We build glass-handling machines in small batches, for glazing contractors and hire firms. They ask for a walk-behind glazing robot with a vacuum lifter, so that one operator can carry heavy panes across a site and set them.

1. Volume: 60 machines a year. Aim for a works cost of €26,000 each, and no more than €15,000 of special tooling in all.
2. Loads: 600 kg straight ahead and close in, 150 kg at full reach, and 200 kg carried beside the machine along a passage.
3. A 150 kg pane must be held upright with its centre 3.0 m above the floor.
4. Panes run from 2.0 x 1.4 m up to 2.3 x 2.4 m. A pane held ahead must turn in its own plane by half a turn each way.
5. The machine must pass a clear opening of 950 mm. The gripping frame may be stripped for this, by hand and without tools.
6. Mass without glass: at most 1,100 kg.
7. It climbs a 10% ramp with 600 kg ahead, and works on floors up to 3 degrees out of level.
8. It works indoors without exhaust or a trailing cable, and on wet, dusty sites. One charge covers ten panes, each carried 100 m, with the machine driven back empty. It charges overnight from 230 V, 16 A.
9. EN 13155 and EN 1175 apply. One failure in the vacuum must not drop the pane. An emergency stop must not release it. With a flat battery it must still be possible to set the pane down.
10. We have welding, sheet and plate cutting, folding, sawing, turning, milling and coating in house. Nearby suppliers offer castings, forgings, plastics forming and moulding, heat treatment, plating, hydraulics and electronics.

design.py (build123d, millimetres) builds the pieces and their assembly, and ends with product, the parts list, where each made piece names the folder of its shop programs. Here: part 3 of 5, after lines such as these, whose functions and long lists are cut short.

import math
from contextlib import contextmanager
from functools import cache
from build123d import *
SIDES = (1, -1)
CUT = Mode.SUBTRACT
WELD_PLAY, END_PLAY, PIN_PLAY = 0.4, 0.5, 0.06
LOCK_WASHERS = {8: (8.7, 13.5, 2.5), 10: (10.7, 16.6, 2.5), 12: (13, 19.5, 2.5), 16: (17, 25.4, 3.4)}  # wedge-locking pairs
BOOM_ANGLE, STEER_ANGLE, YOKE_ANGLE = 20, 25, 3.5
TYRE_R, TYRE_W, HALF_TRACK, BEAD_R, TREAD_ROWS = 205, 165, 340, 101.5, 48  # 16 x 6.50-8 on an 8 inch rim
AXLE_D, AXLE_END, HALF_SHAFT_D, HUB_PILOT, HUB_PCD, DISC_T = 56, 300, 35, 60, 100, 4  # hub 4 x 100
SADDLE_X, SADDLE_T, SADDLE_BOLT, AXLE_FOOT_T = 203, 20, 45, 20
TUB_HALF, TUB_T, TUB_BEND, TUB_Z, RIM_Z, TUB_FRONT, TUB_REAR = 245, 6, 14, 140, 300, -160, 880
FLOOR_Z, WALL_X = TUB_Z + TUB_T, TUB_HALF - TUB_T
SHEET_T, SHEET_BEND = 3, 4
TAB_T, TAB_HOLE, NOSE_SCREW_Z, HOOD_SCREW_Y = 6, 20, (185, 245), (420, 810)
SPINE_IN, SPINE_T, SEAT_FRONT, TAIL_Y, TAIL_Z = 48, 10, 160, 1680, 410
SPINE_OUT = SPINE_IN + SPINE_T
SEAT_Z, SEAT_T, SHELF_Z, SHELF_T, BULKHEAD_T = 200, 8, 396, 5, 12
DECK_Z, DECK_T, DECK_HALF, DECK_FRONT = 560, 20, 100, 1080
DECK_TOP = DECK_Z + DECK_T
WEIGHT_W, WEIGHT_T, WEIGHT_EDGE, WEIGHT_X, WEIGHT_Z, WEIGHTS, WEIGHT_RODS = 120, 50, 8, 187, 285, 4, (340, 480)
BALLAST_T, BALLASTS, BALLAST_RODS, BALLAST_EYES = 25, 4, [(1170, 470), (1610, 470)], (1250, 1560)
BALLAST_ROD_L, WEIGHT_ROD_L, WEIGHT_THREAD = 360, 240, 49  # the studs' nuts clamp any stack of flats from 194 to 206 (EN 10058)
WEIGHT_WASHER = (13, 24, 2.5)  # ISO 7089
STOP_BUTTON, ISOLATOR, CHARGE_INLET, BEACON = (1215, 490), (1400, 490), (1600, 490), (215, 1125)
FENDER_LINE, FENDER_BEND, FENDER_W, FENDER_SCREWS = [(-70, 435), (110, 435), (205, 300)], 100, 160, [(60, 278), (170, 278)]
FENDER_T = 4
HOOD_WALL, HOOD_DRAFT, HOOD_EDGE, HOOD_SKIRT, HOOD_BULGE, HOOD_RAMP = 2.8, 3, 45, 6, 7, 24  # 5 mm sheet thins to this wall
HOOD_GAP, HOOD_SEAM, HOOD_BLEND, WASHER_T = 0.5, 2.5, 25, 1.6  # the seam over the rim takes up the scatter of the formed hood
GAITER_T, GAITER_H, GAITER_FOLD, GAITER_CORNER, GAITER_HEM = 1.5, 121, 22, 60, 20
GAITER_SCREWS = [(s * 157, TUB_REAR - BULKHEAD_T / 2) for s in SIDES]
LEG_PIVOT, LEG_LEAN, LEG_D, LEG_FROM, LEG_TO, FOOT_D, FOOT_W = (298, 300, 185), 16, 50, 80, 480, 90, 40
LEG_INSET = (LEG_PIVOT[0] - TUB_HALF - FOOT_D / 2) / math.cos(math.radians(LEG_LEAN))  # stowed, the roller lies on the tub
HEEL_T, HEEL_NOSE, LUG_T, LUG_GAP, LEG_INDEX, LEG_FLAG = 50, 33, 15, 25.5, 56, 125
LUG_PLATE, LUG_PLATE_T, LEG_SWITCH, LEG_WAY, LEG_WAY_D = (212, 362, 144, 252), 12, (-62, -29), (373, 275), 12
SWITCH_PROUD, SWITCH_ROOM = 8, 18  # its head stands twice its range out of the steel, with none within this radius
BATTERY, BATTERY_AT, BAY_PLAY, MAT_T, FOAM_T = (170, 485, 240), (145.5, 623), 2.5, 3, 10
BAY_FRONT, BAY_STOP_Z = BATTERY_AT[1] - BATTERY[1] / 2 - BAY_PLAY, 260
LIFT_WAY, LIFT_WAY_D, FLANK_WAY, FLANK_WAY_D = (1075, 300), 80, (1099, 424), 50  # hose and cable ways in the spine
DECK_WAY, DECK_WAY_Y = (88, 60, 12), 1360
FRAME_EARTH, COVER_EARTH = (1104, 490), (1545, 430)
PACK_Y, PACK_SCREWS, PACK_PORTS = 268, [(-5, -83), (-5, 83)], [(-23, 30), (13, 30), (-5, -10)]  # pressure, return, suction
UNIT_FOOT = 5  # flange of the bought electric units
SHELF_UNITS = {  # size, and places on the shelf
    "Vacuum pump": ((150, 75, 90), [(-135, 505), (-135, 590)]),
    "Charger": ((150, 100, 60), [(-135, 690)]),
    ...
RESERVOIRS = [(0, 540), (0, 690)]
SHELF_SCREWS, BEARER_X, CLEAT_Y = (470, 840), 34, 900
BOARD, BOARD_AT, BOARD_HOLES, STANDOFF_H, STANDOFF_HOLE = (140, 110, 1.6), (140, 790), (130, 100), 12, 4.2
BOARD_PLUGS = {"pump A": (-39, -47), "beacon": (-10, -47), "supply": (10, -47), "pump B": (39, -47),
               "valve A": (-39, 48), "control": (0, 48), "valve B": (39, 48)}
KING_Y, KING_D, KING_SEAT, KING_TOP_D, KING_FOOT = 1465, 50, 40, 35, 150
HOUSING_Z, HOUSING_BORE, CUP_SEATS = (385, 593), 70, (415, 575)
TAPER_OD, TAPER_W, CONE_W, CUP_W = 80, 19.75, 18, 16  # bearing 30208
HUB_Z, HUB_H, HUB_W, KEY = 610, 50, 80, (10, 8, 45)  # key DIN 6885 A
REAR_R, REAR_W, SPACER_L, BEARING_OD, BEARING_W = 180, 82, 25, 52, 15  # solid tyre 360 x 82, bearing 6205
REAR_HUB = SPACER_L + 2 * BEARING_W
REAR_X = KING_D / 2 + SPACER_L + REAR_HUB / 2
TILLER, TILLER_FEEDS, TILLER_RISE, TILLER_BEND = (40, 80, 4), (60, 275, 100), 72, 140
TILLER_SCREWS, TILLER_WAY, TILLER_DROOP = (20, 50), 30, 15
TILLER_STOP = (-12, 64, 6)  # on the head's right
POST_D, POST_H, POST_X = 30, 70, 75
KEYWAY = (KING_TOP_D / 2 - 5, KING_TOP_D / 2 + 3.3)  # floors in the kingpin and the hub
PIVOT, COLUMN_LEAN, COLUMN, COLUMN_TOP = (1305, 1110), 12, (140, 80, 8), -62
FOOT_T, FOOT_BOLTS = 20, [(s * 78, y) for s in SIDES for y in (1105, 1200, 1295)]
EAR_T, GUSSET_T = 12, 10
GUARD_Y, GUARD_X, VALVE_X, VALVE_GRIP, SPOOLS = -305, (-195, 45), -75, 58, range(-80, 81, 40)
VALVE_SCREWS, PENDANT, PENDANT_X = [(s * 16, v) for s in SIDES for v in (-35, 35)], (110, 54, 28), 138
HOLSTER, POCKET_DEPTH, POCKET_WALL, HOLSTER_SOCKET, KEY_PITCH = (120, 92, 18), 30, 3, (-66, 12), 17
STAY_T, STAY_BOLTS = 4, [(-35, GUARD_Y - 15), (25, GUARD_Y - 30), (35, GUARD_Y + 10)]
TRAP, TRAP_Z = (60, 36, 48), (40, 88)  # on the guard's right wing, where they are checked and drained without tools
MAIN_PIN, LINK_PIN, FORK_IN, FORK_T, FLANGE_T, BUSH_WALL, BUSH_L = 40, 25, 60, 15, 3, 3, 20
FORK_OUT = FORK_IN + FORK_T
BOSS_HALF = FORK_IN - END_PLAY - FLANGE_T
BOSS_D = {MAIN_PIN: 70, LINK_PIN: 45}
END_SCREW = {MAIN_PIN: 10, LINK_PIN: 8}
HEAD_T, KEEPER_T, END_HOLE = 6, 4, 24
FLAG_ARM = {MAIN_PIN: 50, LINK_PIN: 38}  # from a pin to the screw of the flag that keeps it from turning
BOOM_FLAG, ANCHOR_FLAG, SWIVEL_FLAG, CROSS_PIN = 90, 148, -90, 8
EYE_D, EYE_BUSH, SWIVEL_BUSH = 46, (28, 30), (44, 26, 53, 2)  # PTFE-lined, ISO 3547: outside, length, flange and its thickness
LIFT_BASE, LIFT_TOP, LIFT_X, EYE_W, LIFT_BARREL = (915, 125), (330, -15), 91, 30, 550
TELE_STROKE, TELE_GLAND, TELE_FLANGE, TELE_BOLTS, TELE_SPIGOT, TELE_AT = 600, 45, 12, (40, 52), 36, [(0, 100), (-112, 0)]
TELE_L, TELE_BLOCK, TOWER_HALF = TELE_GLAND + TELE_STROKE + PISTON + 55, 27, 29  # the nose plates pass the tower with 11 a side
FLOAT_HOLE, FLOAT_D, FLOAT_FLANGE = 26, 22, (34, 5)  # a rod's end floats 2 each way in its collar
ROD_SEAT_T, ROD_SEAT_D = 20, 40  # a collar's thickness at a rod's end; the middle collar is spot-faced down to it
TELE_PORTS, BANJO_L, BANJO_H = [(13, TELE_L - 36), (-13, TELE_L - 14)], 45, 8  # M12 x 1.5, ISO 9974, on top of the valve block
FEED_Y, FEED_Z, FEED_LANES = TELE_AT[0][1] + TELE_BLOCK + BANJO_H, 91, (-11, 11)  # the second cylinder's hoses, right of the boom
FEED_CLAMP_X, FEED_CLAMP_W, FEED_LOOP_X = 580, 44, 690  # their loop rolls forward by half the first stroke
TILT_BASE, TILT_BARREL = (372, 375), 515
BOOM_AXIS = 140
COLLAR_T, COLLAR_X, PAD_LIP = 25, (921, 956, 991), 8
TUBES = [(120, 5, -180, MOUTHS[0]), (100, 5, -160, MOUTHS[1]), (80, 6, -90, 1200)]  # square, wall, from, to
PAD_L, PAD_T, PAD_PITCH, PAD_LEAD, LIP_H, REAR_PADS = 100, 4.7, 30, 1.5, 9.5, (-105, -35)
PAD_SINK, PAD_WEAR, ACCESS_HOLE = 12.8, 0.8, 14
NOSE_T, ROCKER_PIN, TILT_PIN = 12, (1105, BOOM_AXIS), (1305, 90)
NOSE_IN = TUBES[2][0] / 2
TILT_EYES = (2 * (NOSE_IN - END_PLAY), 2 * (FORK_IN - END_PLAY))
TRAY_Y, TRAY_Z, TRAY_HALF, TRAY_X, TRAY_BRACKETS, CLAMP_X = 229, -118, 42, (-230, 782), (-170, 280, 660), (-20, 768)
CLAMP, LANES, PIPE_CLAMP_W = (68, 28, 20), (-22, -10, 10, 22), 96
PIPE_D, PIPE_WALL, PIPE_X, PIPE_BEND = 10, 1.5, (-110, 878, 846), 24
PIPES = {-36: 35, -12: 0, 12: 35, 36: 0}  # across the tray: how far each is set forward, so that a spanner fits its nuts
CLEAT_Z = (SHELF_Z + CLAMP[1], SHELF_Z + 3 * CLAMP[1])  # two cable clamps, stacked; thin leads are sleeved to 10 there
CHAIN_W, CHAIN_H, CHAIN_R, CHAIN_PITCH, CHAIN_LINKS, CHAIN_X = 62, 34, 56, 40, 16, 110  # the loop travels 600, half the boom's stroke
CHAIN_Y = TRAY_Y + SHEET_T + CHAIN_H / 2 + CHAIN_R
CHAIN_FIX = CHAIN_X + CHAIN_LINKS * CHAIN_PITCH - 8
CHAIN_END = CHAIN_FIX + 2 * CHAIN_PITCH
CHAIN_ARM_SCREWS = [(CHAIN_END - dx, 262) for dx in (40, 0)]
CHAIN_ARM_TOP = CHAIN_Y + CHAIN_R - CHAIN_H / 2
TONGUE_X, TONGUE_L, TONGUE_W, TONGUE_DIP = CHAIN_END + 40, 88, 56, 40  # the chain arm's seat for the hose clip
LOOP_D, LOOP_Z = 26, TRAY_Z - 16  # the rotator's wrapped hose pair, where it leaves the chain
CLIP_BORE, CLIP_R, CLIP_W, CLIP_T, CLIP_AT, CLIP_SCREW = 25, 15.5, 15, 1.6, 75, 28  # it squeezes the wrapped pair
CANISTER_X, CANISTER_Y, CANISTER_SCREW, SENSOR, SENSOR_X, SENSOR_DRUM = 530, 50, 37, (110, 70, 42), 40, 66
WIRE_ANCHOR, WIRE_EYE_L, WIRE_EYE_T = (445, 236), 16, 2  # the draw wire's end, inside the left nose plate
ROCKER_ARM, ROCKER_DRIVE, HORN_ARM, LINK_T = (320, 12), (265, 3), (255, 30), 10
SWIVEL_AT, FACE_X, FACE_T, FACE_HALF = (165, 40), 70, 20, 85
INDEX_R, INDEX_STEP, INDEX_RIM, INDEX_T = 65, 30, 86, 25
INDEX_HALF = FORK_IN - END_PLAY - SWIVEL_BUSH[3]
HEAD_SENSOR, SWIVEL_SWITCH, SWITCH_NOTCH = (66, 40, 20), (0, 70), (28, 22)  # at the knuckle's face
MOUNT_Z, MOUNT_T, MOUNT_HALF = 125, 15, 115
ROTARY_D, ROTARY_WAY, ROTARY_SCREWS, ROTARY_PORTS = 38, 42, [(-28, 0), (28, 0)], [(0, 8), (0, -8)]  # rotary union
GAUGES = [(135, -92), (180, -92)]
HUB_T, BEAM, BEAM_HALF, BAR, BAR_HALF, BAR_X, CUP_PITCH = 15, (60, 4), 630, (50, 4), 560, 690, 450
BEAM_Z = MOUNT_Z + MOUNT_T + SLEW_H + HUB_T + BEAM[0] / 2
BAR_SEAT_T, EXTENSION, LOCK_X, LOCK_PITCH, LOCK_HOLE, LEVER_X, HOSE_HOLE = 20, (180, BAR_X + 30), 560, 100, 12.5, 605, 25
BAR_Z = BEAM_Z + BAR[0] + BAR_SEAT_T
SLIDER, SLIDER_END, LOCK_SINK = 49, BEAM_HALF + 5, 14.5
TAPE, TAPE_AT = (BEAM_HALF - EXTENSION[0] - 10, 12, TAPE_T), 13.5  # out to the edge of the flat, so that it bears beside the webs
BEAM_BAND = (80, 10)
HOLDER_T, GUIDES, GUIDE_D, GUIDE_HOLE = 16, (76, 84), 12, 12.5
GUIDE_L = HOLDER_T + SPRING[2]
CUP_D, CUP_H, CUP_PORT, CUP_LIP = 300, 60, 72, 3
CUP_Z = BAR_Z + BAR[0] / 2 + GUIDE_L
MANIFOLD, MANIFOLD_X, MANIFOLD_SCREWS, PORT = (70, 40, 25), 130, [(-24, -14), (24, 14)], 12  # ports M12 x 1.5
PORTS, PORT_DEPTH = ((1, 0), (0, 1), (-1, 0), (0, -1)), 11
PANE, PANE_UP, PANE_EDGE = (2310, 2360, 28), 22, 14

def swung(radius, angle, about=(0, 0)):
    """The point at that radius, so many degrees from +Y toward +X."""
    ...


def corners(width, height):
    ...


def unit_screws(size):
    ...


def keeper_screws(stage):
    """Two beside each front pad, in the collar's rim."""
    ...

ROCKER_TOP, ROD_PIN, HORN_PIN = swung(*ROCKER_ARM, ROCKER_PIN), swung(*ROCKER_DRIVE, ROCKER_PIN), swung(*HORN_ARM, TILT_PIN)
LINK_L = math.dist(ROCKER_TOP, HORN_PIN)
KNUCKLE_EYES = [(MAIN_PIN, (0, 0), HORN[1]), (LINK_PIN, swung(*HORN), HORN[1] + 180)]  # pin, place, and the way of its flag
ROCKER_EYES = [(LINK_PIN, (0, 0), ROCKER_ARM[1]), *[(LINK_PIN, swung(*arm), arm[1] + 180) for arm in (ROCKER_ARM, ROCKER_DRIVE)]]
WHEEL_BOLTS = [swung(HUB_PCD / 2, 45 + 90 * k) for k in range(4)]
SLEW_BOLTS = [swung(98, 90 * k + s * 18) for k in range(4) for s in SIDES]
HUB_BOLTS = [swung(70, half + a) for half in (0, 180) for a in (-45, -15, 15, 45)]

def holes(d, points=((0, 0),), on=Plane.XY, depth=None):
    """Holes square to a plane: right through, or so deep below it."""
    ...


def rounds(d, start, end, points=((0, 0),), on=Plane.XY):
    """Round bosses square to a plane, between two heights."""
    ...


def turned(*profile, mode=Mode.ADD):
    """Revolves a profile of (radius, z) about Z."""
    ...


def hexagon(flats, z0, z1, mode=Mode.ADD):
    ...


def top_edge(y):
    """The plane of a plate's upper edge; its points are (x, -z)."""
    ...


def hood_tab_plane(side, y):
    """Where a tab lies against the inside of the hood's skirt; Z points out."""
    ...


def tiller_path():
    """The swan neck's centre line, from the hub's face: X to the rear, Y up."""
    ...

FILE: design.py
# ---------------------------------------------------------------- bought: fasteners

FLATS = {5: 8, 6: 10, 8: 13, 10: 16, 12: 18, 16: 24, 22: 27}
SOCKET = {4: 3, 5: 4, 6: 5, 8: 6, 10: 8, 12: 10, 16: 14}


def cap_screw(d, length):
    head = {**FLATS, 4: 7, 5: 8.5}[d] / 2
    with BuildPart() as part:
        turned((0, -length), (d / 2 - 0.6, -length), (d / 2, 0.6 - length), (d / 2, 0), (head, 0), (head, 0.9 * d), (head - 0.1 * d, d), (0, d))
        hexagon(SOCKET[d], 0.45 * d, d, CUT)
    return part.part

def button_screw(d, length):
    head, height = {3: (2.8, 2.4), 5: (4.75, 2.75)}.get(d, (0.875 * d, 0.55 * d))
    with BuildPart() as part:
        turned((0, -length), (d / 2, -length), (d / 2, 0), (head, 0), (head, 0.2 * height),
               (0.75 * head, 0.7 * height), (0.42 * head, height), (0, height))
        hexagon(0.6 * d, 0.3 * height, height, CUT)
    return part.part


def hexagon_bolt(d, length):
    with BuildPart() as part:
        rounds(d, -length, 0)
        hexagon(FLATS[d], 0, {8: 5.3, 10: 6.4, 12: 7.5, 16: 10}[d])
    return part.part


def countersunk_screw(d, length):
    with BuildPart() as part:
        turned((0, -length), (d / 2, -length), (d / 2, -0.62 * d), (1.12 * d, 0), (0, 0))
        hexagon(0.6 * d, -0.4 * d, 0, CUT)
    return part.part


def set_screw(d, length):
    with BuildPart() as part:
        turned((0, -length), (0.35 * d, -length), (d / 2, 0.15 * d - length), (d / 2, 0), (0, 0))
        hexagon(d / 2, -0.4 * d, 0, CUT)
    return part.part


def make_shoulder_screw():
    r = GUIDE_D / 2 - 0.02
    with BuildPart() as part:  # ISO 7379
        turned((0, -GUIDE_L - 16), (5, -GUIDE_L - 16), (5, -GUIDE_L), (r, -GUIDE_L), (r, 0), (9, 0), (9, 8), (8, 9), (0, 9))
        hexagon(6, 4, 9, CUT)
    return part.part


def tie_rod(d, length):
    with BuildPart() as part:
        rounds(d, -length, 0)
    return part.part


def make_weight_rod():
    with BuildPart() as part:  # its short end jams on its run-out, flush with the bulkhead's far face
        rounds(12, -BULKHEAD_T, WEIGHT_ROD_L)
    return part.part


def nut(d, height, insert=0):
    with BuildPart() as part:
        hexagon(FLATS[d], 0, height)
        if insert:
            rounds(0.88 * FLATS[d], height, height + insert)
        holes(d)
    return part.part


# ---------------------------------------------------------------- frames of the links

def frame(origin, z_dir, x_dir=None):
    return Plane(origin=origin, x_dir=x_dir, z_dir=z_dir).location


def side(x):
    """For a plate that is drawn in (y, z)."""
    return Plane.YZ.offset(x).location


def front(y):
    """For a plate that is drawn in (x, z), and grows forward."""
    return Plane.XZ.offset(-y).location


def spot(place, *point):
    return (place * Pos(*point)).position


def heading(place, x=0, y=0, z=0):
    return spot(place, x, y, z) - place.position


def pattern(place, points, z=0):
    return [place * Pos(x, y, z) for x, y in points]


def pair(place, inner, thickness):
    """Two plates, one on each side of a middle plane."""
    return [place * Pos(0, 0, z) for z in (inner, -inner - thickness)]


def ends(place, half):
    """Two places that look outward along Z."""
    return [place * turn * Pos(0, 0, half) for turn in (Pos(), OVER)]


def across(x):
    """Square to the boom, on its axis: X to the left, Y up."""
    return BOOM * Pos(x, BOOM_AXIS) * Rot(0, 90, 0)


def walls(x, half):
    return [BOOM * Pos(x, BOOM_AXIS) * Rot(90 * k, 0, 0) * Pos(0, 0, half) for k in range(4)]


def pin_place(plate, at, angle):
    """A pin through a pair of plates, with its head on the far side and its Y toward its flag's screw."""
    return plate * Pos(*at) * Rot(0, 0, -angle) * Rot(0, 180, 0)


def stroke_line(base, tip):
    """The places of a cylinder's barrel and rod."""
    return [frame(end, tip - base, (1, 0, 0)) for end in (base, tip)]


OVER, UP, REAR, LEFT = Rot(180, 0, 0), Vector(0, 0, 1), Vector(0, 1, 0), Vector(1, 0, 0)
HANDS, ENDS = dict(zip(SIDES, ("left", "right"))), dict(zip(SIDES, ("front", "rear")))
AXLE, PACK, SHELF = Pos(0, 0, TYRE_R), Pos(0, PACK_Y, SEAT_Z + SEAT_T), Pos(0, 0, SHELF_Z + SHELF_T)
WHEELS = {s: frame((s * HALF_TRACK, 0, TYRE_R), LEFT * s, REAR) for s in SIDES}
LEGS = {s: Pos(s * LEG_PIVOT[0], *LEG_PIVOT[1:]) * Rot(0, s * LEG_LEAN, 0) * frame((0, 0, 0), UP * -s, REAR) for s in SIDES}
LEG_AXES = {s: leg * Pos(0, -LEG_INSET) * side(0) for s, leg in LEGS.items()}
STEER = Pos(0, KING_Y) * Rot(0, 0, -STEER_ANGLE)
REAR_AXLE = STEER * Pos(0, 0, REAR_R) * side(0)
TILLER_ROOT = STEER * Pos(0, HUB_W / 2, HUB_Z + HUB_H / 2) * side(0)
TILLER_END = TILLER_ROOT * Pos(tiller_path() @ 1) * Rot(-90, 0, 0)
MAST = side(0) * Pos(*PIVOT) * Rot(0, 0, -COLUMN_LEAN)
GUARD = MAST * Pos(COLUMN[0] / 2, GUARD_Y) * Rot(0, 90, 0)
HOLSTER_SEAT = GUARD * frame((-PENDANT_X, 0, 0), -UP, REAR)
PENDANT_SEAT = HOLSTER_SEAT * Pos(0, 0, HOLSTER[2])
TRAPS = [GUARD * frame((GUARD_X[1], 0, z), LEFT, REAR) for z in TRAP_Z]
BOOM = frame((0, *PIVOT), -LEFT, -REAR) * Rot(0, 0, BOOM_ANGLE)
AHEAD, ABOVE = heading(BOOM, x=1), heading(BOOM, y=1)
TRAY, CHAIN = BOOM * Pos(0, TRAY_Y, TRAY_Z) * Rot(-90, 0, 0), BOOM * Pos(CHAIN_X, CHAIN_Y, TRAY_Z)
TONGUE = BOOM * Pos(TONGUE_X, CHAIN_ARM_TOP, LOOP_Z) * Rot(-90, 0, 0) * Rot(0, TONGUE_DIP, 0)
PIPE_PLACES = {z: BOOM * Pos(x, TRAY_Y - CLAMP[1], TRAY_Z + z) for z, x in PIPES.items()}
PIPE_ENDS = [frame((x, y, 0), -LEFT, REAR) for x, y in ((PIPE_X[0], 0), (PIPE_X[2], 2 * PIPE_BEND))]
LIFTS = {s: stroke_line(Vector(s * LIFT_X, *LIFT_BASE), spot(BOOM, *LIFT_TOP, -s * LIFT_X)) for s in SIDES}
LIFT_PINS = [side(0) * Pos(*LIFT_BASE) * Rot(0, 0, -90), pin_place(BOOM, LIFT_TOP, -90)]  # X, the cross hole, points down
TILTER = stroke_line(spot(BOOM, *TILT_BASE), spot(BOOM, *ROD_PIN))
TELESCOPES = [across(x) * Pos(*at) for x, at in zip(COLLAR_X, TELE_AT)]
BANJOS = [[place * frame((x, TELE_BLOCK, -z), REAR, way) for x, z in TELE_PORTS] for place, way in zip(TELESCOPES, (-LEFT, UP))]
WIRE_EYE = BOOM * Pos(*WIRE_ANCHOR, -NOSE_IN)
LINK = BOOM * frame((*ROCKER_TOP, 0), UP, Vector(HORN_PIN) - Vector(ROCKER_TOP))
KNUCKLE = BOOM * Pos(*TILT_PIN) * Rot(0, 0, -BOOM_ANGLE)
FACE = KNUCKLE * Pos(FACE_X, SWIVEL_AT[1]) * Rot(0, 90, 0)
FORK = KNUCKLE * Pos(*SWIVEL_AT)
SWIVEL = FORK * frame((0, 0, 0), (0, 1, 0), (0, 0, 1))
SWIVEL_LOCK, SWIVEL_BOLT = ends(SWIVEL * Pos(INDEX_R, 0), FORK_OUT)
SLEW = FORK * Pos(0, 0, MOUNT_Z + MOUNT_T)
YOKE = FORK * Rot(0, 0, YOKE_ANGLE)
ARMS = {1: YOKE, -1: YOKE * Rot(0, 0, 180)}
MANIFOLDS = {s: arm * Pos(MANIFOLD_X, 0, BEAM_Z + BEAM[0] / 2) for s, arm in ARMS.items()}
BAR_LOCKS = {s: arm * frame((LOCK_X, s * BEAM[0] / 2, BEAM_Z), (0, s, 0), UP) for s, arm in ARMS.items()}
BAR_CLAMPS = {s: arm * Pos(LEVER_X, 0, BEAM_Z - SLIDER / 2) * OVER * Rot(0, 0, 100) for s, arm in ARMS.items()}


# ---------------------------------------------------------------- order of assembly

TRAVEL = {"@middle boom": 1200, "@inner boom": 1200, "Kingpin": 400, "Ballast rod": 420, "@gaiter": 750, "Hood": 500,
          "Spine plate": 500, "Bulkhead": 450, "@front cup bar": 520, "@rear cup bar": 520, "Boom pipe": 1200, "Battery": 450,
          "@left fender": 60, "@right fender": 60, "Key": 20, "@valve guard": 150, "Valve bank": 140,
          "Pipe clamp": 30, "Chain arm": 120, "Clamp lever": 30, "Panel nut": 35, "Lock nut M16": 30,
          "Lock nut M5": 55, "Lock washer M16": 20, "Lock nut M6": 15, "Lock nut M8": 14, "Grease nipple": 15, "Earth lug": 20,
          "Lock nut M12": 45, "Cross pin": 50, "Float bush": 45, "Eye bush": 32, "Pipe union": 20, "Thin nut M12": 35, "Leg grommet": 15,
          "Clinch nut": 15, "Washer M12": 45, "Weight rod": 30, "Banjo": 25, "Hose clamp": 30, "Pendant": 45, "Solenoid body": 50}


class Fitting:
    """Notes, as the robot is put together, each copy's place, link and joins, and the order of the steps."""

    def __init__(self):
        self.places, self.links, self.joins, self.steps, self.link = {}, {"chassis": []}, [], [], "chassis"

    def note(self, piece, place, link=None):
        self.places.setdefault(piece, []).append(place)
        copy = f"{piece}-{len(self.places[piece])}"
        self.links.setdefault(link or self.link, []).append(copy)
        return copy

    def step(self, copies, way):
        piece = copies[0].rpartition("-")[0] or copies[0]
        length = piece.rpartition("x")[2]  # of a screw
        travel = int(length) + 15 if length.isdigit() else TRAVEL.get(piece, 300)
        move = {"path": [list(leg) for leg in way]} if isinstance(way, list) else {"from": [round(v, 6) for v in way], "travel": travel}
        self.steps.append({"put": copies, **move} if self.steps else {"put": copies})

    def put(self, piece, places, way=None, link=None, **joins):
        """One copy at each place; it comes from way, or from its own +Z."""
        copies = []
        for place in places if isinstance(places, list) else [places]:
            copies.append(self.note(piece, place, link))
            self.step(copies[-1:], heading(place, z=1) if way is None else way)
            self.joins += [[copies[-1], other, kind] for kind, others in joins.items() for other in others]
        return copies

    def flank(self, piece, places, **joins):
        """Two plates, each from its own side."""
        return [self.put(piece, place, heading(place, z=s), **joins)[0] for s, place in zip(SIDES, places)]

    def unit(self, way, *parts):
        """The parts (piece, place, link) of a bought unit, in one step."""
        copies = [self.note(*part) for part in parts]
        self.step(copies, way)
        return copies

    @contextmanager
    def aside(self, name, way, link=None):
        """What is put inside is built on the bench, and then fitted as one."""
        outer, former = self.steps, self.link
        self.steps, self.link = [], link or former
        yield
        outer.append({"group": name, "steps": self.steps})
        self.steps, self.link = outer, former
        self.step(["@" + name], way)

    def copies(self, piece, shape):
        return [place * shape for place in self.places[piece]]


fit = Fitting()
put = fit.put


def locked(piece, d, places, link=None):
    """Screws on wedge-locking washers."""
    put(f"Lock washer M{d}", places, link=link)
    return put(piece, [place * Pos(0, 0, LOCK_WASHERS[d][2]) for place in places], link=link)


def through(heads, grip, link=None):
    """M5 screws through sheet, with lock nuts."""
    put("Lock nut M5", [head * Pos(0, 0, -grip) * OVER for head in heads], -AHEAD, link)
    put("Screw M5x16", heads, link=link)


def fit_bushes(size, place, boss_copy):
    """Two bushes, and the nipple that fills the room between them with grease."""
    put(f"{size} bush", ends(place, BOSS_HALF), press=[boss_copy])
    put("Grease nipple", place * side(BOSS_D[MAIN_PIN if size == "Main" else LINK_PIN] / 2))


def fit_keeper(d, place, link=None):
    put("Main keeper" if d == MAIN_PIN else "Link keeper", place, link=link)
    locked(f"Bolt M{END_SCREW[d]}x20", END_SCREW[d], [place * Pos(0, 0, KEEPER_T)], link)


def fit_pin(piece, place, half, link, sleeve=None):
    """A pin with its keeper; a flag on its head, or a cross pin through its sleeve, keeps it from turning."""
    (head, tail), (size, d) = ends(place, half), ("Main", MAIN_PIN) if piece == "Main pin" else ("Link", LINK_PIN)
    put(piece, head, link=link)
    if sleeve:
        put("Cross pin", place * side(-BOSS_D[d] / 2), link=link, press=[sleeve])
    else:
        put(f"{size} flag", head, link=link)
        locked("Bolt M8x20", 8, [head * Pos(0, FLAG_ARM[d], HEAD_T)], link)
    fit_keeper(d, tail * Pos(0, 0, END_PLAY), link)


def fit_cylinder(kind, name, way, places, widths):
    """Barrel and rod, with a bush at each end of a wide eye and one in a narrow one."""
    with fit.aside(f"{name} cylinder", way):
        parts = [(f"{kind} {part}", place, f"{name} {part}") for part, place in zip(("barrel", "rod"), places)]
        for copy, (_, place, link), width in zip(fit.unit(way, *parts), parts, widths):
            seats = ends(place * side(0), width / 2 - EYE_BUSH[1])
            put("Eye bush", seats if width > EYE_W else seats[0], link=link, press=[copy])


def fit_switch(seat, plate):
    """A proximity switch through a plate so thick, with its lock nut on the seat."""
    put("Proximity switch", seat * Pos(0, 0, -plate - SWITCH_PROUD))
    put("Thin nut M12", seat)


def fit_plunger(place, link, name):
    fit.unit(heading(place, z=1), ("Plunger body", place, link), ("Plunger pin", place, name))


def leg_top(s, x=0, y=0):
    """A place on a stabiliser's upper lug, with Z up."""
    return LEGS[s] * Pos(x, y) * (OVER if s > 0 else Pos()) * Pos(0, 0, LUG_GAP + LUG_T)


def weld_chassis():
    """MAG-welded in a jig, then powder-coated."""
    tub = put("Tub", Pos())
    put("Axle saddle", [Pos(s * SADDLE_X, 0, FLOOR_Z) for s in SIDES], weld=tub)
    put("Battery stop", pair(side(0) * Pos(BATTERY_AT[1], BAY_STOP_Z), WALL_X - TAB_T, TAB_T), UP, weld=tub)
    members = put("Cross member", [front(SEAT_FRONT), front(BAY_FRONT)], UP, weld=tub)
    spine = put("Spine plate", pair(side(0), SPINE_IN, SPINE_T), UP, weld=tub + members[1:])
    put("Lift sleeve", LIFT_PINS[0], weld=spine)
    put("Shelf bearer", [Pos(0, y, SHELF_Z - SPINE_T) for y in (*SHELF_SCREWS, CLEAT_Y)], weld=spine)
    for plate, place in zip(spine, (front(TUB_REAR), front(TUB_REAR - BULKHEAD_T) * Rot(0, 180, 0))):
        put("Bulkhead", place, UP, weld=tub + [plate])
    put("Pack seat", Pos(0, 0, SEAT_Z), weld=tub + members)
    deck = put("Deck", Pos(0, 0, DECK_Z), weld=spine)
    put("Steering housing", Pos(0, KING_Y), weld=deck + spine)
    put("Tail plate", front(TAIL_Y + TAB_T), REAR, weld=spine)
    put("Stop post", [Pos(s * POST_X, KING_Y - (TILLER[1] + POST_D) / 2, DECK_TOP) for s in SIDES], weld=deck)
    for s in SIDES:
        put("Hood tab", [hood_tab_plane(s, y).location for y in HOOD_SCREW_Y], UP, weld=tub)
        put("Nose tab", [frame((s * WALL_X, TUB_FRONT + TAB_T, z), -REAR, UP * s) for z in NOSE_SCREW_Z], -REAR, weld=tub)
        lower, upper = pair(LEGS[s], LUG_GAP, LUG_T)[::s]
        plate = put("Lug plate", pair(side(0), TUB_HALF, LUG_PLATE_T)[s < 0], LEFT * s, weld=tub)
        put("Lower lug", lower, LEFT * s, weld=plate)
        lug = put("Upper lug", upper, LEFT * s, weld=plate)
        put("Switch tab", pair(LEGS[s], LUG_GAP + LUG_T - TAB_T, TAB_T)[s > 0], LEFT * s, weld=plate + lug)


def fit_cable_ways():
    for k, s in enumerate(SIDES, 1):
        put("Hose grommet", frame((s * SPINE_OUT, *LIFT_WAY), LEFT * s), snap=[f"Spine plate-{k}"])
        put("Leg grommet", frame((s * TUB_HALF, *LEG_WAY), LEFT * s), snap=["Tub-1"])
    put("Cable grommet", side(SPINE_OUT) * Pos(*FLANK_WAY), snap=["Spine plate-1"])
    put("Deck grommet", Pos(0, DECK_WAY_Y, DECK_TOP), snap=["Deck-1"])
    earth = side(SPINE_OUT) * Pos(*FRAME_EARTH)
    put("Earth lug", earth)
    put("Button screw M6x10", earth * Pos(0, 0, 1))


def fit_front_axle():
    fit.unit(UP, ("Transaxle", AXLE), ("Drive motor", AXLE), ("Drive brake", AXLE), *[("Half shaft", WHEELS[s], f"{HANDS[s]} wheel") for s in SIDES])
    locked("Screw M12x40", 12, pattern(Pos(), corners(2 * SADDLE_X, 2 * SADDLE_BOLT), FLOOR_Z + SADDLE_T + AXLE_FOOT_T))
    for s, hand in HANDS.items():
        with fit.aside(f"{hand} fender", LEFT * s):
            cheek = put("Fender cheek", pair(side(0), TUB_HALF, FENDER_T)[s < 0])
            put("Fender", Pos(s * (TUB_HALF + FENDER_W / 2), 0), weld=cheek)
        put("Button screw M8x20", [frame((s * (TUB_HALF + FENDER_T), *at), LEFT * s) for at in FENDER_SCREWS])
        put("Lock nut M8", [frame((s * WALL_X, *at), LEFT * -s) for at in FENDER_SCREWS])
        link = f"{hand} wheel"
        fit.unit(LEFT * s, ("Front rim", WHEELS[s], link), ("Front tyre", WHEELS[s], link))
        put("Bolt M12x20", pattern(WHEELS[s], WHEEL_BOLTS, DISC_T), link=link)


def fit_steering():
    housing, link = ["Steering housing-1"], "steering"
    lower, upper = STEER * Pos(0, 0, CUP_SEATS[0] - TAPER_W), STEER * Pos(0, 0, CUP_SEATS[1] + TAPER_W)
    fit.unit(-UP, ("Bearing cup", lower), ("Bearing cone", lower, link))
    put("Shaft seal", STEER * Pos(0, 0, HOUSING_Z[0] + 1), -UP, press=housing)
    put("Kingpin", STEER, -UP, link)
    fit.unit(UP, ("Bearing cup", upper * OVER), ("Bearing cone", upper * OVER, link))
    fit.joins += [[f"Bearing cup-{k}", *housing, "press"] for k in (1, 2)]
    put("Felt ring", Pos(0, KING_Y, HOUSING_Z[1]), glue=housing)
    put("Dust cap", upper, link=link)
    put("Locknut", upper * Pos(0, 0, SHEET_T), link=link)
    put("Key", STEER * side(KEYWAY[0]) * Pos(0, HUB_Z + HUB_H / 2), link=link)
    put("Rear axle", REAR_AXLE, link=link)
    put("Set screw M8x16", STEER * Pos(0, 0, REAR_R - LINK_PIN / 2 - 16) * OVER, link=link)
    for hand, hub in zip(HANDS.values(), ends(REAR_AXLE, REAR_X)):
        out = heading(hub, z=1)
        put("Axle spacer", hub * Pos(0, 0, KING_D / 2 - REAR_X), link=link)
        with fit.aside(f"{hand} rear wheel", out, f"{hand} rear wheel"):
            rim, _ = fit.unit(out, ("Rear rim", hub), ("Rear tyre", hub))
            for k, seat in enumerate(ends(hub, SPACER_L / 2)):
                if k:
                    put("Axle spacer", seat * Pos(0, 0, -SPACER_L), link=link)
                outer, _ = fit.unit(heading(seat, z=1), ("Bearing outer ring", seat), ("Bearing inner ring", seat, link))
                fit.joins.append([outer, rim, "press"])
        fit_keeper(LINK_PIN, hub * Pos(0, 0, REAR_HUB / 2), link)


def fit_tiller():
    with fit.aside("tiller", UP, "steering"):
        hub = put("Tiller hub", STEER * Pos(0, 0, HUB_Z))
        back = heading(TILLER_ROOT, x=1)
        put("Tiller", TILLER_ROOT, back, weld=hub)
        put("Grommet", TILLER_ROOT * Pos(TILLER_WAY, TILLER[0] / 2) * Rot(-90, 0, 0), snap=["Tiller-1"])
        fit.unit(back, ("Tiller head", TILLER_END), ("Throttle", TILLER_END), ("Switch key", TILLER_END),
                 ("Tiller stop", TILLER_END * Pos(*TILLER_STOP)), ("Belly switch", TILLER_END, "belly switch"))
        put("Button screw M8x16", pattern(TILLER_END, [(-x, 0) for x in TILLER_SCREWS], TILLER[0] / 2))
    fit_keeper(MAIN_PIN, STEER * Pos(0, 0, HUB_Z + HUB_H), "steering")


def fit_stabilisers():
    for s, hand in HANDS.items():
        along = LEG_AXES[s]
        with fit.aside(f"{hand} leg", heading(LEGS[s], y=1), f"{hand} leg"):
            put("Leg", along, weld=put("Leg heel", LEGS[s] * Pos(0, 0, -HEEL_T / 2)))
            put("Leg foot", along * Pos(0, 0, LEG_TO + END_PLAY), link=f"{hand} roller")
            fit_keeper(MAIN_PIN, along * Pos(0, 0, LEG_TO + FOOT_W + 2 * END_PLAY))
        fit_pin("Leg pin", LEGS[s] * Rot(0, 0, -LEG_FLAG) * Rot(0, 180 * (s > 0), 0), LUG_GAP + LUG_T, "chassis")
        fit_plunger(leg_top(s, y=LEG_INDEX), "chassis", f"{hand} leg lock")
        fit_switch(leg_top(s, *LEG_SWITCH), TAB_T)


def fit_ballast():
    rods, stack = [frame((s * WEIGHT_X, TUB_REAR, z), REAR) for s in SIDES for z in WEIGHT_RODS], WEIGHTS * WEIGHT_T
    put("Weight rod", rods)
    for s in SIDES:
        for y in range(0, stack, WEIGHT_T):
            put("Side weight", Pos(s * WEIGHT_X, TUB_REAR + y + WEIGHT_T / 2, WEIGHT_Z), [REAR * (WEIGHT_ROD_L + 5 - y), LEFT * s * 200])
    put("Washer M12", [rod * Pos(0, 0, stack) for rod in rods])
    put("Lock nut M12", [rod * Pos(0, 0, stack + WEIGHT_WASHER[2]) for rod in rods])
    pack = SPINE_OUT + BALLASTS * BALLAST_T
    put("Ballast rod", pattern(side(BALLAST_ROD_L / 2), BALLAST_RODS))
    for k in range(BALLASTS):
        fit.flank("Ballast plate", pair(side(0), SPINE_OUT + k * BALLAST_T, BALLAST_T))
    put("Lock nut M16", [end for at in BALLAST_RODS for end in ends(side(0) * Pos(*at), pack)])


def fit_plant():
    bays = [Pos(s * BATTERY_AT[0], BATTERY_AT[1], FLOOR_Z) for s in SIDES]
    put("Battery mat", bays, glue=["Tub-1"])
    for k, s in enumerate(SIDES, 1):
        x, y = s * BATTERY_AT[0], BATTERY_AT[1]
        for wall, at, inward in ((f"Battery stop-{k}", (s * (WALL_X - TAB_T), y, BAY_STOP_Z), LEFT * -s), (f"Spine plate-{k}", (s * SPINE_OUT, y, 360), LEFT * s),
                                 (f"Bulkhead-{k}", (x, TUB_REAR - BULKHEAD_T, BAY_STOP_Z), -REAR), ("Cross member-2", (x, BAY_FRONT, 178), REAR)):
            put("Battery strip", frame(at, inward, UP.cross(inward)), UP, glue=[wall])
    put("Battery", [bay * Pos(0, 0, MAT_T) for bay in bays])
    put("Power pack", PACK)
    put("Screw M8x16", pattern(PACK, PACK_SCREWS, 8))
    with fit.aside("shelf", UP):
        under = Pos(0, 0, SHELF_Z)
        shelf = put("Shelf", under)
        put("Battery pad", [under * Pos(s * BATTERY_AT[0], y, -FOAM_T) for s in SIDES for y in (550, 790)], -UP, glue=shelf)
        board = under * Pos(*BOARD_AT)
        put("Standoff", pattern(board, corners(*BOARD_HOLES)), -UP, press=shelf)
        put("Vacuum board", board * Pos(0, 0, STANDOFF_H))
        put("Pan screw M3x6", pattern(board, corners(*BOARD_HOLES), STANDOFF_H + BOARD[2]))
        put("Reservoir", pattern(under, RESERVOIRS), -UP)
        put("Grip valve", pattern(SHELF, RESERVOIRS))
        for piece, (size, points) in SHELF_UNITS.items():
            for place in pattern(SHELF, points):
                put(piece, place)
                put("Screw M5x10", pattern(place, unit_screws(size), UNIT_FOOT))
    put("Button screw M6x16", pattern(SHELF, [(s * BEARER_X, y) for s in SIDES for y in SHELF_SCREWS]))
    put("Cable clamp", [Pos(0, 0, z) * front(CLEAT_Y + CLAMP[2] / 2) * Rot(0, 0, turn) for z in CLEAT_Z for turn in (180, 0)], UP)
    put("Screw M6x120", Pos(0, CLEAT_Y, CLEAT_Z[1] + CLAMP[1]))


def fit_covers():
    put("Hood", Pos())
    seats = [hood_tab_plane(s, y).location * Pos(0, TAB_HOLE, HOOD_WALL + 0.03) for s in SIDES for y in HOOD_SCREW_Y]
    put("Washer M6", seats)
    put("Button screw M6x12", [seat * Pos(0, 0, WASHER_T) for seat in seats])
    with fit.aside("gaiter", heading(LIFTS[1][0], z=1)):
        gaiter = put("Gaiter", Pos(0, 0, DECK_Z), sew=put("Gaiter hem", Pos(0, 0, DECK_Z)))
        put("Gaiter top", Pos(0, 0, DECK_Z + GAITER_H), sew=gaiter)
        put("Gaiter frame", Pos(0, 0, DECK_Z + GAITER_T))
    put("Button screw M6x16", pattern(Pos(), GAITER_SCREWS, DECK_Z + GAITER_T + SHEET_T))


def fit_rear_covers():
    put("Right cover", Pos(), -LEFT)
    with fit.aside("left cover", LEFT):
        put("Left cover", Pos())
        stop, isolator, inlet = pattern(side(TUB_HALF + SHEET_T), [STOP_BUTTON, ISOLATOR, CHARGE_INLET])
        beacon = Pos(*BEACON, DECK_Z)
        fit.unit(LEFT, ("Stop collar", stop), ("Stop button", stop))
        put("Isolator", isolator)
        put("Charging inlet", inlet)
        put("Beacon", beacon)
        earth = side(TUB_HALF) * Pos(*COVER_EARTH)
        put("Button screw M6x16", earth * Pos(0, 0, SHEET_T))
        put("Earth lug", earth * OVER)
        put("Lock nut M6", earth * OVER * Pos(0, 0, 1))
        put("Panel nut", [place * Pos(0, 0, -SHEET_T) * OVER for place in (stop, isolator, inlet, beacon)])
    put("Button screw M10x16", [Pos(s * (SPINE_OUT + (BALLASTS - 0.5) * BALLAST_T), y, DECK_Z) for s in SIDES for y in BALLAST_EYES])


def fit_column():
    with fit.aside("column", UP):
        foot = put("Column foot", Pos(0, 0, DECK_TOP))
        column = put("Column", MAST, UP, weld=foot)
        fit.flank("Column gusset", pair(side(0), COLUMN[1] / 2, GUSSET_T), weld=foot + column)
        put("Column cap", MAST * top_edge(COLUMN_TOP).location, weld=column)
        ears = fit.flank("Column ear", pair(MAST, COLUMN[1] / 2, EAR_T), weld=column)
        fit_bushes("Main", MAST, *put("Main boss", MAST, weld=ears))
    locked("Screw M16x40", 16, pattern(Pos(), FOOT_BOLTS, DECK_TOP + FOOT_T))
    units = [("Pendant holster", HOLSTER, HOLSTER_SEAT), *[("Water trap", TRAP, place) for place in TRAPS]]
    with fit.aside("valve guard", heading(GUARD, z=1)):
        guard = put("Valve guard", GUARD)
        put("Guard stay", MAST * Pos(0, 0, COLUMN[1] / 2), heading(GUARD, z=-1), weld=guard)
        put("Clinch nut", [nut * OVER for _, size, place in units for nut in pattern(place, unit_screws(size), -SHEET_T)], press=guard)
    locked("Bolt M8x20", 8, pattern(MAST, STAY_BOLTS, COLUMN[1] / 2 + STAY_T))
    fit.unit(heading(GUARD, z=1), *[(piece, GUARD * Pos(0, 0, SHEET_T)) for piece in ("Valve bank", "Hand pump")])
    put("Screw M8x70", pattern(GUARD, VALVE_SCREWS, SHEET_T + VALVE_GRIP))
    for piece, size, place in units:
        put(piece, place)
        put("Screw M5x10", pattern(place, unit_screws(size), UNIT_FOOT))
    stop = PENDANT_SEAT * side(PENDANT[0] / 2) * Pos(0, PENDANT[2] / 2)
    fit.unit(heading(stop, z=1), ("Pendant", PENDANT_SEAT, "pendant"), ("Pendant stop", stop, "pendant"))


def weld_tube(stage, name):
    tube = put(f"{name} boom", BOOM * Pos(0, BOOM_AXIS))
    put(f"{name} collar", across(COLLAR_X[stage]), weld=tube)
    return tube


@contextmanager
def nested(stage, link):
    """Pads, and the cylinder, round the tube that slides into that stage."""
    name, half, mouth = ("Outer", "Inner")[stage], TUBES[stage + 1][0] / 2, COLLAR_X[stage] + COLLAR_T
    size, wall = TUBES[stage][:2]
    put(f"{name} front pad", walls(mouth, size / 2 - wall - PAD_T), AHEAD)
    put(f"{name} pad keeper", across(mouth))
    put("Button screw M6x12", pattern(across(mouth), keeper_screws(stage), KEEPER_T))
    with fit.aside(link, AHEAD, link):
        yield
    for place in walls(REAR_PADS[stage], half):
        put(f"{name} pad", place, -AHEAD, link)
        put("Countersunk screw M5x10", pattern(place, [(s * PAD_PITCH / 2, 0) for s in SIDES], PAD_T - PAD_WEAR), link=link)
    cylinder, grip = TELESCOPES[stage], (ROD_SEAT_T + END_PLAY) / 2
    ahead, behind = ends(across(COLLAR_X[stage + 1] + grip) * Pos(*TELE_AT[stage]), grip)
    put("Float bush", behind, link=link)
    way_out = [AHEAD * -90, heading(cylinder, *TELE_AT[stage]) / 4, AHEAD * -820]
    fit.unit(way_out, ("Telescope barrel", cylinder), ("Telescope rod", cylinder, link))
    put("Screw M8x25", pattern(cylinder * OVER, corners(*TELE_BOLTS), TELE_FLANGE))
    put("Float bush", ahead, link=link)
    put("Lock nut M16", ahead * Pos(0, 0, FLOAT_FLANGE[1]), link=link)

def fit_second_feed():
    """The ends and the clamp of the two hoses between the telescope cylinders."""
    for places, link in zip(BANJOS, ("boom", "middle boom")):
        put("Banjo", places, link=link)
    clamp = across(FEED_CLAMP_X) * Pos(-FEED_Z, FEED_Y)
    put("Hose clamp", [clamp * Pos(0, 0, -CLAMP[2] / 2) * Rot(0, 0, turn) for turn in (180, 0)], ABOVE)
    put("Screw M6x70", clamp * top_edge(CLAMP[1]).location)
    put("Lock nut M6", clamp * top_edge(-CLAMP[1] - SHEET_T).location * OVER)


def fit_boom():
    canister = BOOM * Pos(CANISTER_X, CANISTER_Y) * Rot(-90, 0, 0)
    sensor = BOOM * Pos(SENSOR_X, BOOM_AXIS + TUBES[0][0] / 2 + TAB_T) * Rot(-90, 0, 0)
    with fit.aside("boom", ABOVE, "boom"):
        tube = weld_tube(0, "Outer")
        cheeks = fit.flank("Boom cheek", pair(BOOM, FORK_IN, FORK_T), weld=tube)
        put("Lift sleeve", LIFT_PINS[1], weld=cheeks)
        put("Canister bracket", canister, -ABOVE, weld=tube)
        put("Chain tray", TRAY, weld=put("Tray bracket", [across(x) for x in TRAY_BRACKETS], LEFT, weld=tube))
        put("Sensor seat", sensor * Pos(0, 0, -TAB_T), weld=tube)
        put("Hose bracket", across(FEED_CLAMP_X), -LEFT, weld=tube)
        with nested(0, "middle boom"):
            weld_tube(1, "Middle")
            with nested(1, "inner boom"):
                nose = fit.flank("Nose plate", pair(BOOM, NOSE_IN, NOSE_T), weld=weld_tube(2, "Inner"))
                pivots = {"Link": BOOM * Pos(*ROCKER_PIN), "Main": BOOM * Pos(*TILT_PIN) * Rot(0, 0, -90)}
                bosses = {size: put(f"{size} boss", place, weld=nose) for size, place in pivots.items()}
                for size, place in pivots.items():
                    fit_bushes(size, place, *bosses[size])
                put("Wire eye", WIRE_EYE, -AHEAD)
                put("Button screw M6x12", WIRE_EYE * Pos(0, 0, WIRE_EYE_T))
        fit_second_feed()
        put("Boom plug", across(TUBES[0][2]) * OVER, press=tube)
        put("Boom sensor", sensor)
        put("Screw M5x10", pattern(sensor, unit_screws(SENSOR), UNIT_FOOT))
        put("Canister", canister, -ABOVE)
        through(pattern(canister * OVER, [(0, s * CANISTER_SCREW) for s in SIDES], UNIT_FOOT), UNIT_FOOT + SHEET_T)
        clamps = [BOOM * Pos(x, TRAY_Y - CLAMP[1], TRAY_Z) * Rot(0, 90, 0) * Pos(0, 0, -CLAMP[2] / 2) for x in CLAMP_X]
        halves = put("Pipe clamp", clamps, -ABOVE)
        pipes = put("Boom pipe", list(PIPE_PLACES.values()), AHEAD, clamp=halves)
        put("Pipe clamp", [place * Rot(0, 0, 180) for place in clamps], -ABOVE)
        put("Screw M6x70", pattern(TRAY * OVER, [(x, 0) for x in CLAMP_X], 2 * CLAMP[1]))
        put("Lock nut M6", pattern(TRAY, [(x, 0) for x in CLAMP_X], SHEET_T))
        for pipe, place in zip(pipes, PIPE_PLACES.values()):  # each nut closes a cutting ring on its pipe
            put("Pipe union", [place * end for end in PIPE_ENDS], crimp=[pipe])
    fit_pin("Main pin", pin_place(BOOM, (0, 0), BOOM_FLAG), FORK_OUT, "boom")
    fit_pin("Lift pin", LIFT_PINS[1], LIFT_X + EYE_W / 2, "boom", "Lift sleeve-2")


def fit_lift_cylinders():
    for s, hand in HANDS.items():
        fit_cylinder("Lift", f"{hand} lift", LEFT * s, LIFTS[s], (EYE_W, EYE_W))
    fit_pin("Lift pin", LIFT_PINS[0], LIFT_X + EYE_W / 2, "chassis", "Lift sleeve-1")


def fit_chain():
    arm, link = BOOM * Rot(-90, 0, 0), "inner boom"
    put("Chain lower run", CHAIN, ABOVE, "boom")
    through(pattern(TRAY, [(CHAIN_FIX, s * 16) for s in SIDES], 2 * SHEET_T), 2 * SHEET_T, "boom")
    put("Chain arm", arm, ABOVE, link)
    put("Button screw M6x10", [BOOM * Pos(*at, -NOSE_IN - NOSE_T - SHEET_T) * OVER for at in CHAIN_ARM_SCREWS], link=link)
    put("Chain upper run", CHAIN, ABOVE, link)
    through(pattern(arm, [(CHAIN_END, s * 16 - TRAY_Z) for s in SIDES], CHAIN_ARM_TOP + SHEET_T), 2 * SHEET_T, link)
    clip = TONGUE * Pos(CLIP_AT, 0)
    put("Hose clip", clip, link=link)
    put("Button screw M6x16", clip * Pos(0, -CLIP_SCREW, CLIP_T), link=link)
    put("Lock nut M6", clip * Pos(0, -CLIP_SCREW, -SHEET_T) * OVER, link=link)


def fit_head():
    fit_cylinder("Tilt", "tilt", ABOVE, TILTER, TILT_EYES)
    fit_pin("Anchor pin", pin_place(BOOM, TILT_BASE, ANCHOR_FLAG), NOSE_IN + NOSE_T, "inner boom")
    with fit.aside("knuckle", -REAR, "knuckle"):
        face = put("Knuckle face", FACE)
        put("Knuckle cheek", pair(KNUCKLE, FORK_IN, FORK_T), REAR, weld=face)
        plates = put("Index plate", pair(SWIVEL, INDEX_HALF - INDEX_T, INDEX_T), -REAR, weld=face)
        for plate, place in zip(plates, ends(SWIVEL, INDEX_HALF)):
            put("Swivel bush", place, press=[plate])
        fit_switch(FACE * Pos(*SWIVEL_SWITCH) * OVER, FACE_T)
        put("Head sensor", FACE * OVER)
        put("Screw M5x10", pattern(FACE * OVER, unit_screws(HEAD_SENSOR), UNIT_FOOT))
    tilt_pin, horn_pin = [pin_place(KNUCKLE, at, angle) for _, at, angle in KNUCKLE_EYES]
    fit_pin("Main pin", tilt_pin, FORK_OUT, "knuckle")
    with fit.aside("link", UP, "link"):
        eyes = [LINK, LINK * Pos(LINK_L, 0) * Rot(0, 0, 180)]
        near, far = pair(LINK, 38, LINK_T)
        bosses = put("Link boss", eyes, weld=put("Link plate", far))
        put("Link plate", near, weld=bosses)
        for copy, eye in zip(bosses, eyes):
            fit_bushes("Link", eye, copy)
    fit_pin("Link pin", horn_pin, FORK_OUT, "knuckle")
    rocker = BOOM * Pos(*ROCKER_PIN)
    for s, place in zip(SIDES, pair(rocker, FORK_IN, FORK_T)):
        put("Rocker", place, LEFT * -s, "rocker")
    for _, at, angle in ROCKER_EYES:
        fit_pin("Link pin", pin_place(rocker, at, angle), FORK_OUT, "rocker")
    with fit.aside("fork", -LEFT, "fork"):
        back = FORK * Pos(0, 0, MOUNT_Z)
        plate = put("Rotator plate", back)
        put("Fork jaw", pair(SWIVEL, FORK_IN, FORK_T), LEFT, weld=plate)
        *_, slewing = fit.unit(-LEFT, ("Slewing housing", SLEW), ("Rotator motor", SLEW), ("Rotator encoder", SLEW),
                               ("Slewing ring", SLEW * Rot(0, 0, YOKE_ANGLE), "yoke"))
        locked("Bolt M12x35", 12, pattern(back * OVER, SLEW_BOLTS))
        _, stem = fit.unit(LEFT, ("Rotary body", back), ("Rotary stem", back * Rot(0, 0, YOKE_ANGLE), "yoke"))
        fit.joins.append([stem, slewing, "press"])
        put("Screw M5x16", pattern(back * OVER, ROTARY_SCREWS, UNIT_FOOT))
        put("Gauge", [place * OVER for place in pattern(back, GAUGES)])
    fit_pin("Main pin", SWIVEL * Rot(0, 0, -SWIVEL_FLAG), FORK_OUT, "fork")
    fit_plunger(SWIVEL_LOCK, "fork", "swivel lock")
    fit.unit(-UP, ("Solenoid body", SWIVEL_BOLT, "fork"), ("Solenoid bolt", SWIVEL_BOLT, "swivel bolt"))


def fit_yoke():
    fit.link, beam_back, bar_back = "yoke", BEAM_Z - BEAM[0] / 2, BAR_Z - BAR[0] / 2
    with fit.aside("crossbeam", -LEFT):
        hub = put("Hub plate", YOKE * Pos(0, 0, beam_back - HUB_T))
        beam = put("Crossbeam", YOKE * Pos(0, 0, BEAM_Z), weld=hub)
        put("Weld nut", [arm * Pos(LEVER_X, 0, beam_back) * OVER for arm in ARMS.values()], weld=beam)
        put("Beam band", ends(YOKE * Pos(0, 0, BEAM_Z) * side(0), BEAM_HALF - BEAM_BAND[1]), weld=beam)
        put("Grommet", ends(YOKE * Pos(0, 0, BEAM_Z), BEAM[0] / 2), snap=beam)
    locked("Bolt M12x35", 12, pattern(YOKE, HUB_BOLTS, beam_back))
    for s, arm in ARMS.items():
        which = ENDS[s]
        with fit.aside(f"{which} manifold", -LEFT):
            put("Manifold", MANIFOLDS[s])
            length, width, height = MANIFOLD
            put("Fitting", [MANIFOLDS[s] * frame((x * length / 2, y * width / 2, height / 2), (x, y, 0)) for x, y in PORTS])
        put("Screw M4x30", pattern(MANIFOLDS[s], MANIFOLD_SCREWS, MANIFOLD[2]))
        with fit.aside(f"{which} cup bar", heading(arm, x=1), f"{which} bar"):
            root = BEAM_Z + BAR[0] / 2
            extension = put("Extension", arm * Pos(0, 0, BEAM_Z))
            put("Crush sleeve", arm * Pos(BAR_X, 0, BEAM_Z), weld=extension)
            seat = put("Bar seat", arm * Pos(BAR_X, 0, root), weld=extension)
            gussets = [arm * frame((BAR_X + t * TAB_T / 2, t * BAR[0] / 2, root), (-t, 0, 0), (0, t, 0)) for t in SIDES]
            put("Bar gusset", gussets, LEFT, weld=seat + extension)
            bar = put("Cup bar", arm * Pos(BAR_X, 0, BAR_Z), weld=seat)
            put("Crush sleeve", [arm * Pos(BAR_X, k * CUP_PITCH, BAR_Z) for k in (-1, 0, 1)], weld=bar)
            put("Bar cheek", arm * side(BAR_X + BAR[0] / 2) * Pos(0, bar_back), weld=seat + bar)
            put("Bar plug", ends(arm * Pos(BAR_X, 0, BAR_Z) * Rot(90, 0, 0), BAR_HALF), press=bar)
            put("Bar plug", arm * side(EXTENSION[1]) * Pos(0, BEAM_Z), press=extension)
            faces = [face for turn in (0, 90) for face in ends(arm * Pos((EXTENSION[0] + BEAM_HALF) / 2, 0, BEAM_Z) * Rot(turn, 0, 0), SLIDER / 2)]
            put("Slide tape", [face * Pos(0, t * TAPE_AT) for face in faces for t in SIDES], glue=extension)
        put("Lock pin", BAR_LOCKS[s], link=f"{which} bar lock")
        put("Clamp lever", BAR_CLAMPS[s], link=f"{which} bar clamp")
        fit.link = f"{which} bar"
        for k in (s, 0, -s):
            station = arm * Pos(BAR_X, k * CUP_PITCH)
            with fit.aside(f"{which} cup {k + 2}", -LEFT):
                cup, holder = station * Pos(0, 0, CUP_Z), station * Pos(0, 0, bar_back + BAR[0])
                fit.unit(LEFT, ("Cup plate", cup), ("Cup seal", cup))
                put("Cup spring", pattern(holder, corners(*GUIDES), HOLDER_T), LEFT)
                put("Cup holder", holder, LEFT)
                put("Shoulder screw", pattern(holder * OVER, corners(*GUIDES)))
            if k == s:
                handle = station * Pos(0, 0, bar_back) * OVER
                put("Grip", handle * Pos(0, 0, LOCK_WASHERS[16][2] + 100), press=locked("Handle", 16, [handle]))
            elif k:
                locked("Bolt M16x70", 16, [station * Pos(0, 0, bar_back) * OVER])
            else:
                locked("Bolt M16x140", 16, [station * Pos(0, 0, BEAM_Z - BAR[0] / 2) * OVER])
        fit.link = "yoke"
    pane = YOKE * Pos(0, PANE_UP, CUP_Z + CUP_H)
    fit.unit(-LEFT, ("Pane", pane), ("Pane edge", pane))


def put_together():
    weld_chassis()
    fit_cable_ways()
    fit_front_axle()
    fit_steering()
    fit_stabilisers()
    fit_lift_cylinders()
    fit_ballast()
    fit_plant()
    put("Nose panel", Pos(), -REAR)
    put("Button screw M6x10", [frame((s * (WALL_X - TAB_HOLE), TUB_FRONT - SHEET_T, z), -REAR) for s in SIDES for z in NOSE_SCREW_Z])
    fit_covers()
    fit_rear_covers()
    fit_tiller()
    fit_column()
    fit_boom()
    fit_head()
    fit_chain()
    fit_yoke()


# ---------------------------------------------------------------- hoses and harness

HOSE, PLUS, SIGNAL, WRAP = "black rubber", "#c0281e plastic", "dark grey plastic", "#303036 plastic"
EARTH = "#7fb51f plastic"
CIRCUITS = {1: "#2fa8e0 plastic", -1: "#e0243f plastic"}


def on(link, place, *points):
    return [(link, spot(place, *point)) for point in points]


def fixed(*points):
    return on("chassis", Pos(), *points)


def run(d, finish, *legs):
    """A cable along the points of its legs, with each corner rounded as widely as its neighbours allow."""
    path = sum(legs, [])
    through = [(*path[0], path[1][1] - path[0][1])]
    for k in range(1, len(path) - 1):
        link, corner = path[k]
        before, after = corner - path[k - 1][1], path[k + 1][1] - corner
        reach = min(before.length * (0.9 if k == 1 else 0.5), after.length * (0.9 if k == len(path) - 2 else 0.5), 7 * d)
        for point, way in ((corner - before.normalized() * reach, before), (corner + after.normalized() * reach, after)):
            if (point - through[-1][1]).length > d / 2:
                through.append((link, point, way))
    through.append((*path[-1], path[-1][1] - path[-2][1]))
    return {"d": d, "finish": finish,
            "through": [[link, [round(v, 1) for v in point], [round(v, 3) for v in way.normalized()]] for link, point, way in through]}


def arch(d, finish, start, end, top):
    """A lead under the hood, from one terminal up and over to another."""
    return run(d, finish, fixed(start, (*start[:2], top), (*end[:2], top), end))


def coil(start, end, radius=24, pitch=42):
    """The turns of a coiled hose on the yoke."""
    axis, length = frame(start, end - start), (end - start).length
    steps = 6 * round(length / pitch)
    return on("yoke", axis, *[(*swung(radius * min(1, k / 3, (steps - k) / 3), 60 * k), length * k / steps) for k in range(steps + 1)])


def duct(lane, level):
    """Between the spine plates to the rear, and up through the deck."""
    x, y, z = 20 * lane - 30, 1342 + 18 * level, 515 - 20 * level
    return fixed((x, y, z), (x, y, 630))


def terminal(piece, x, y, copy=0):
    size, places = SHELF_UNITS[piece]
    return tuple(spot(SHELF, places[copy][0] + x, places[copy][1] + y, size[2]))


def board_plug(name):
    x, y = BOARD_PLUGS[name]
    return BOARD_AT[0] + x, BOARD_AT[1] + y, SHELF_Z + STANDOFF_H + BOARD[2]


def flank_lead(d, finish, start, x, *tail):
    """From the shelf, through the cable clamp at x and through the spine, to a fitting in the left cover."""
    (y, z), top = FLANK_WAY, 503 + x / 2
    return run(d, finish, fixed(start, (*start[:2], top), (x, 775, top), (x, 835, z), (x, 990, z), (x, y, z + 0.6 * x), (200, y, z + 0.6 * x), *tail))
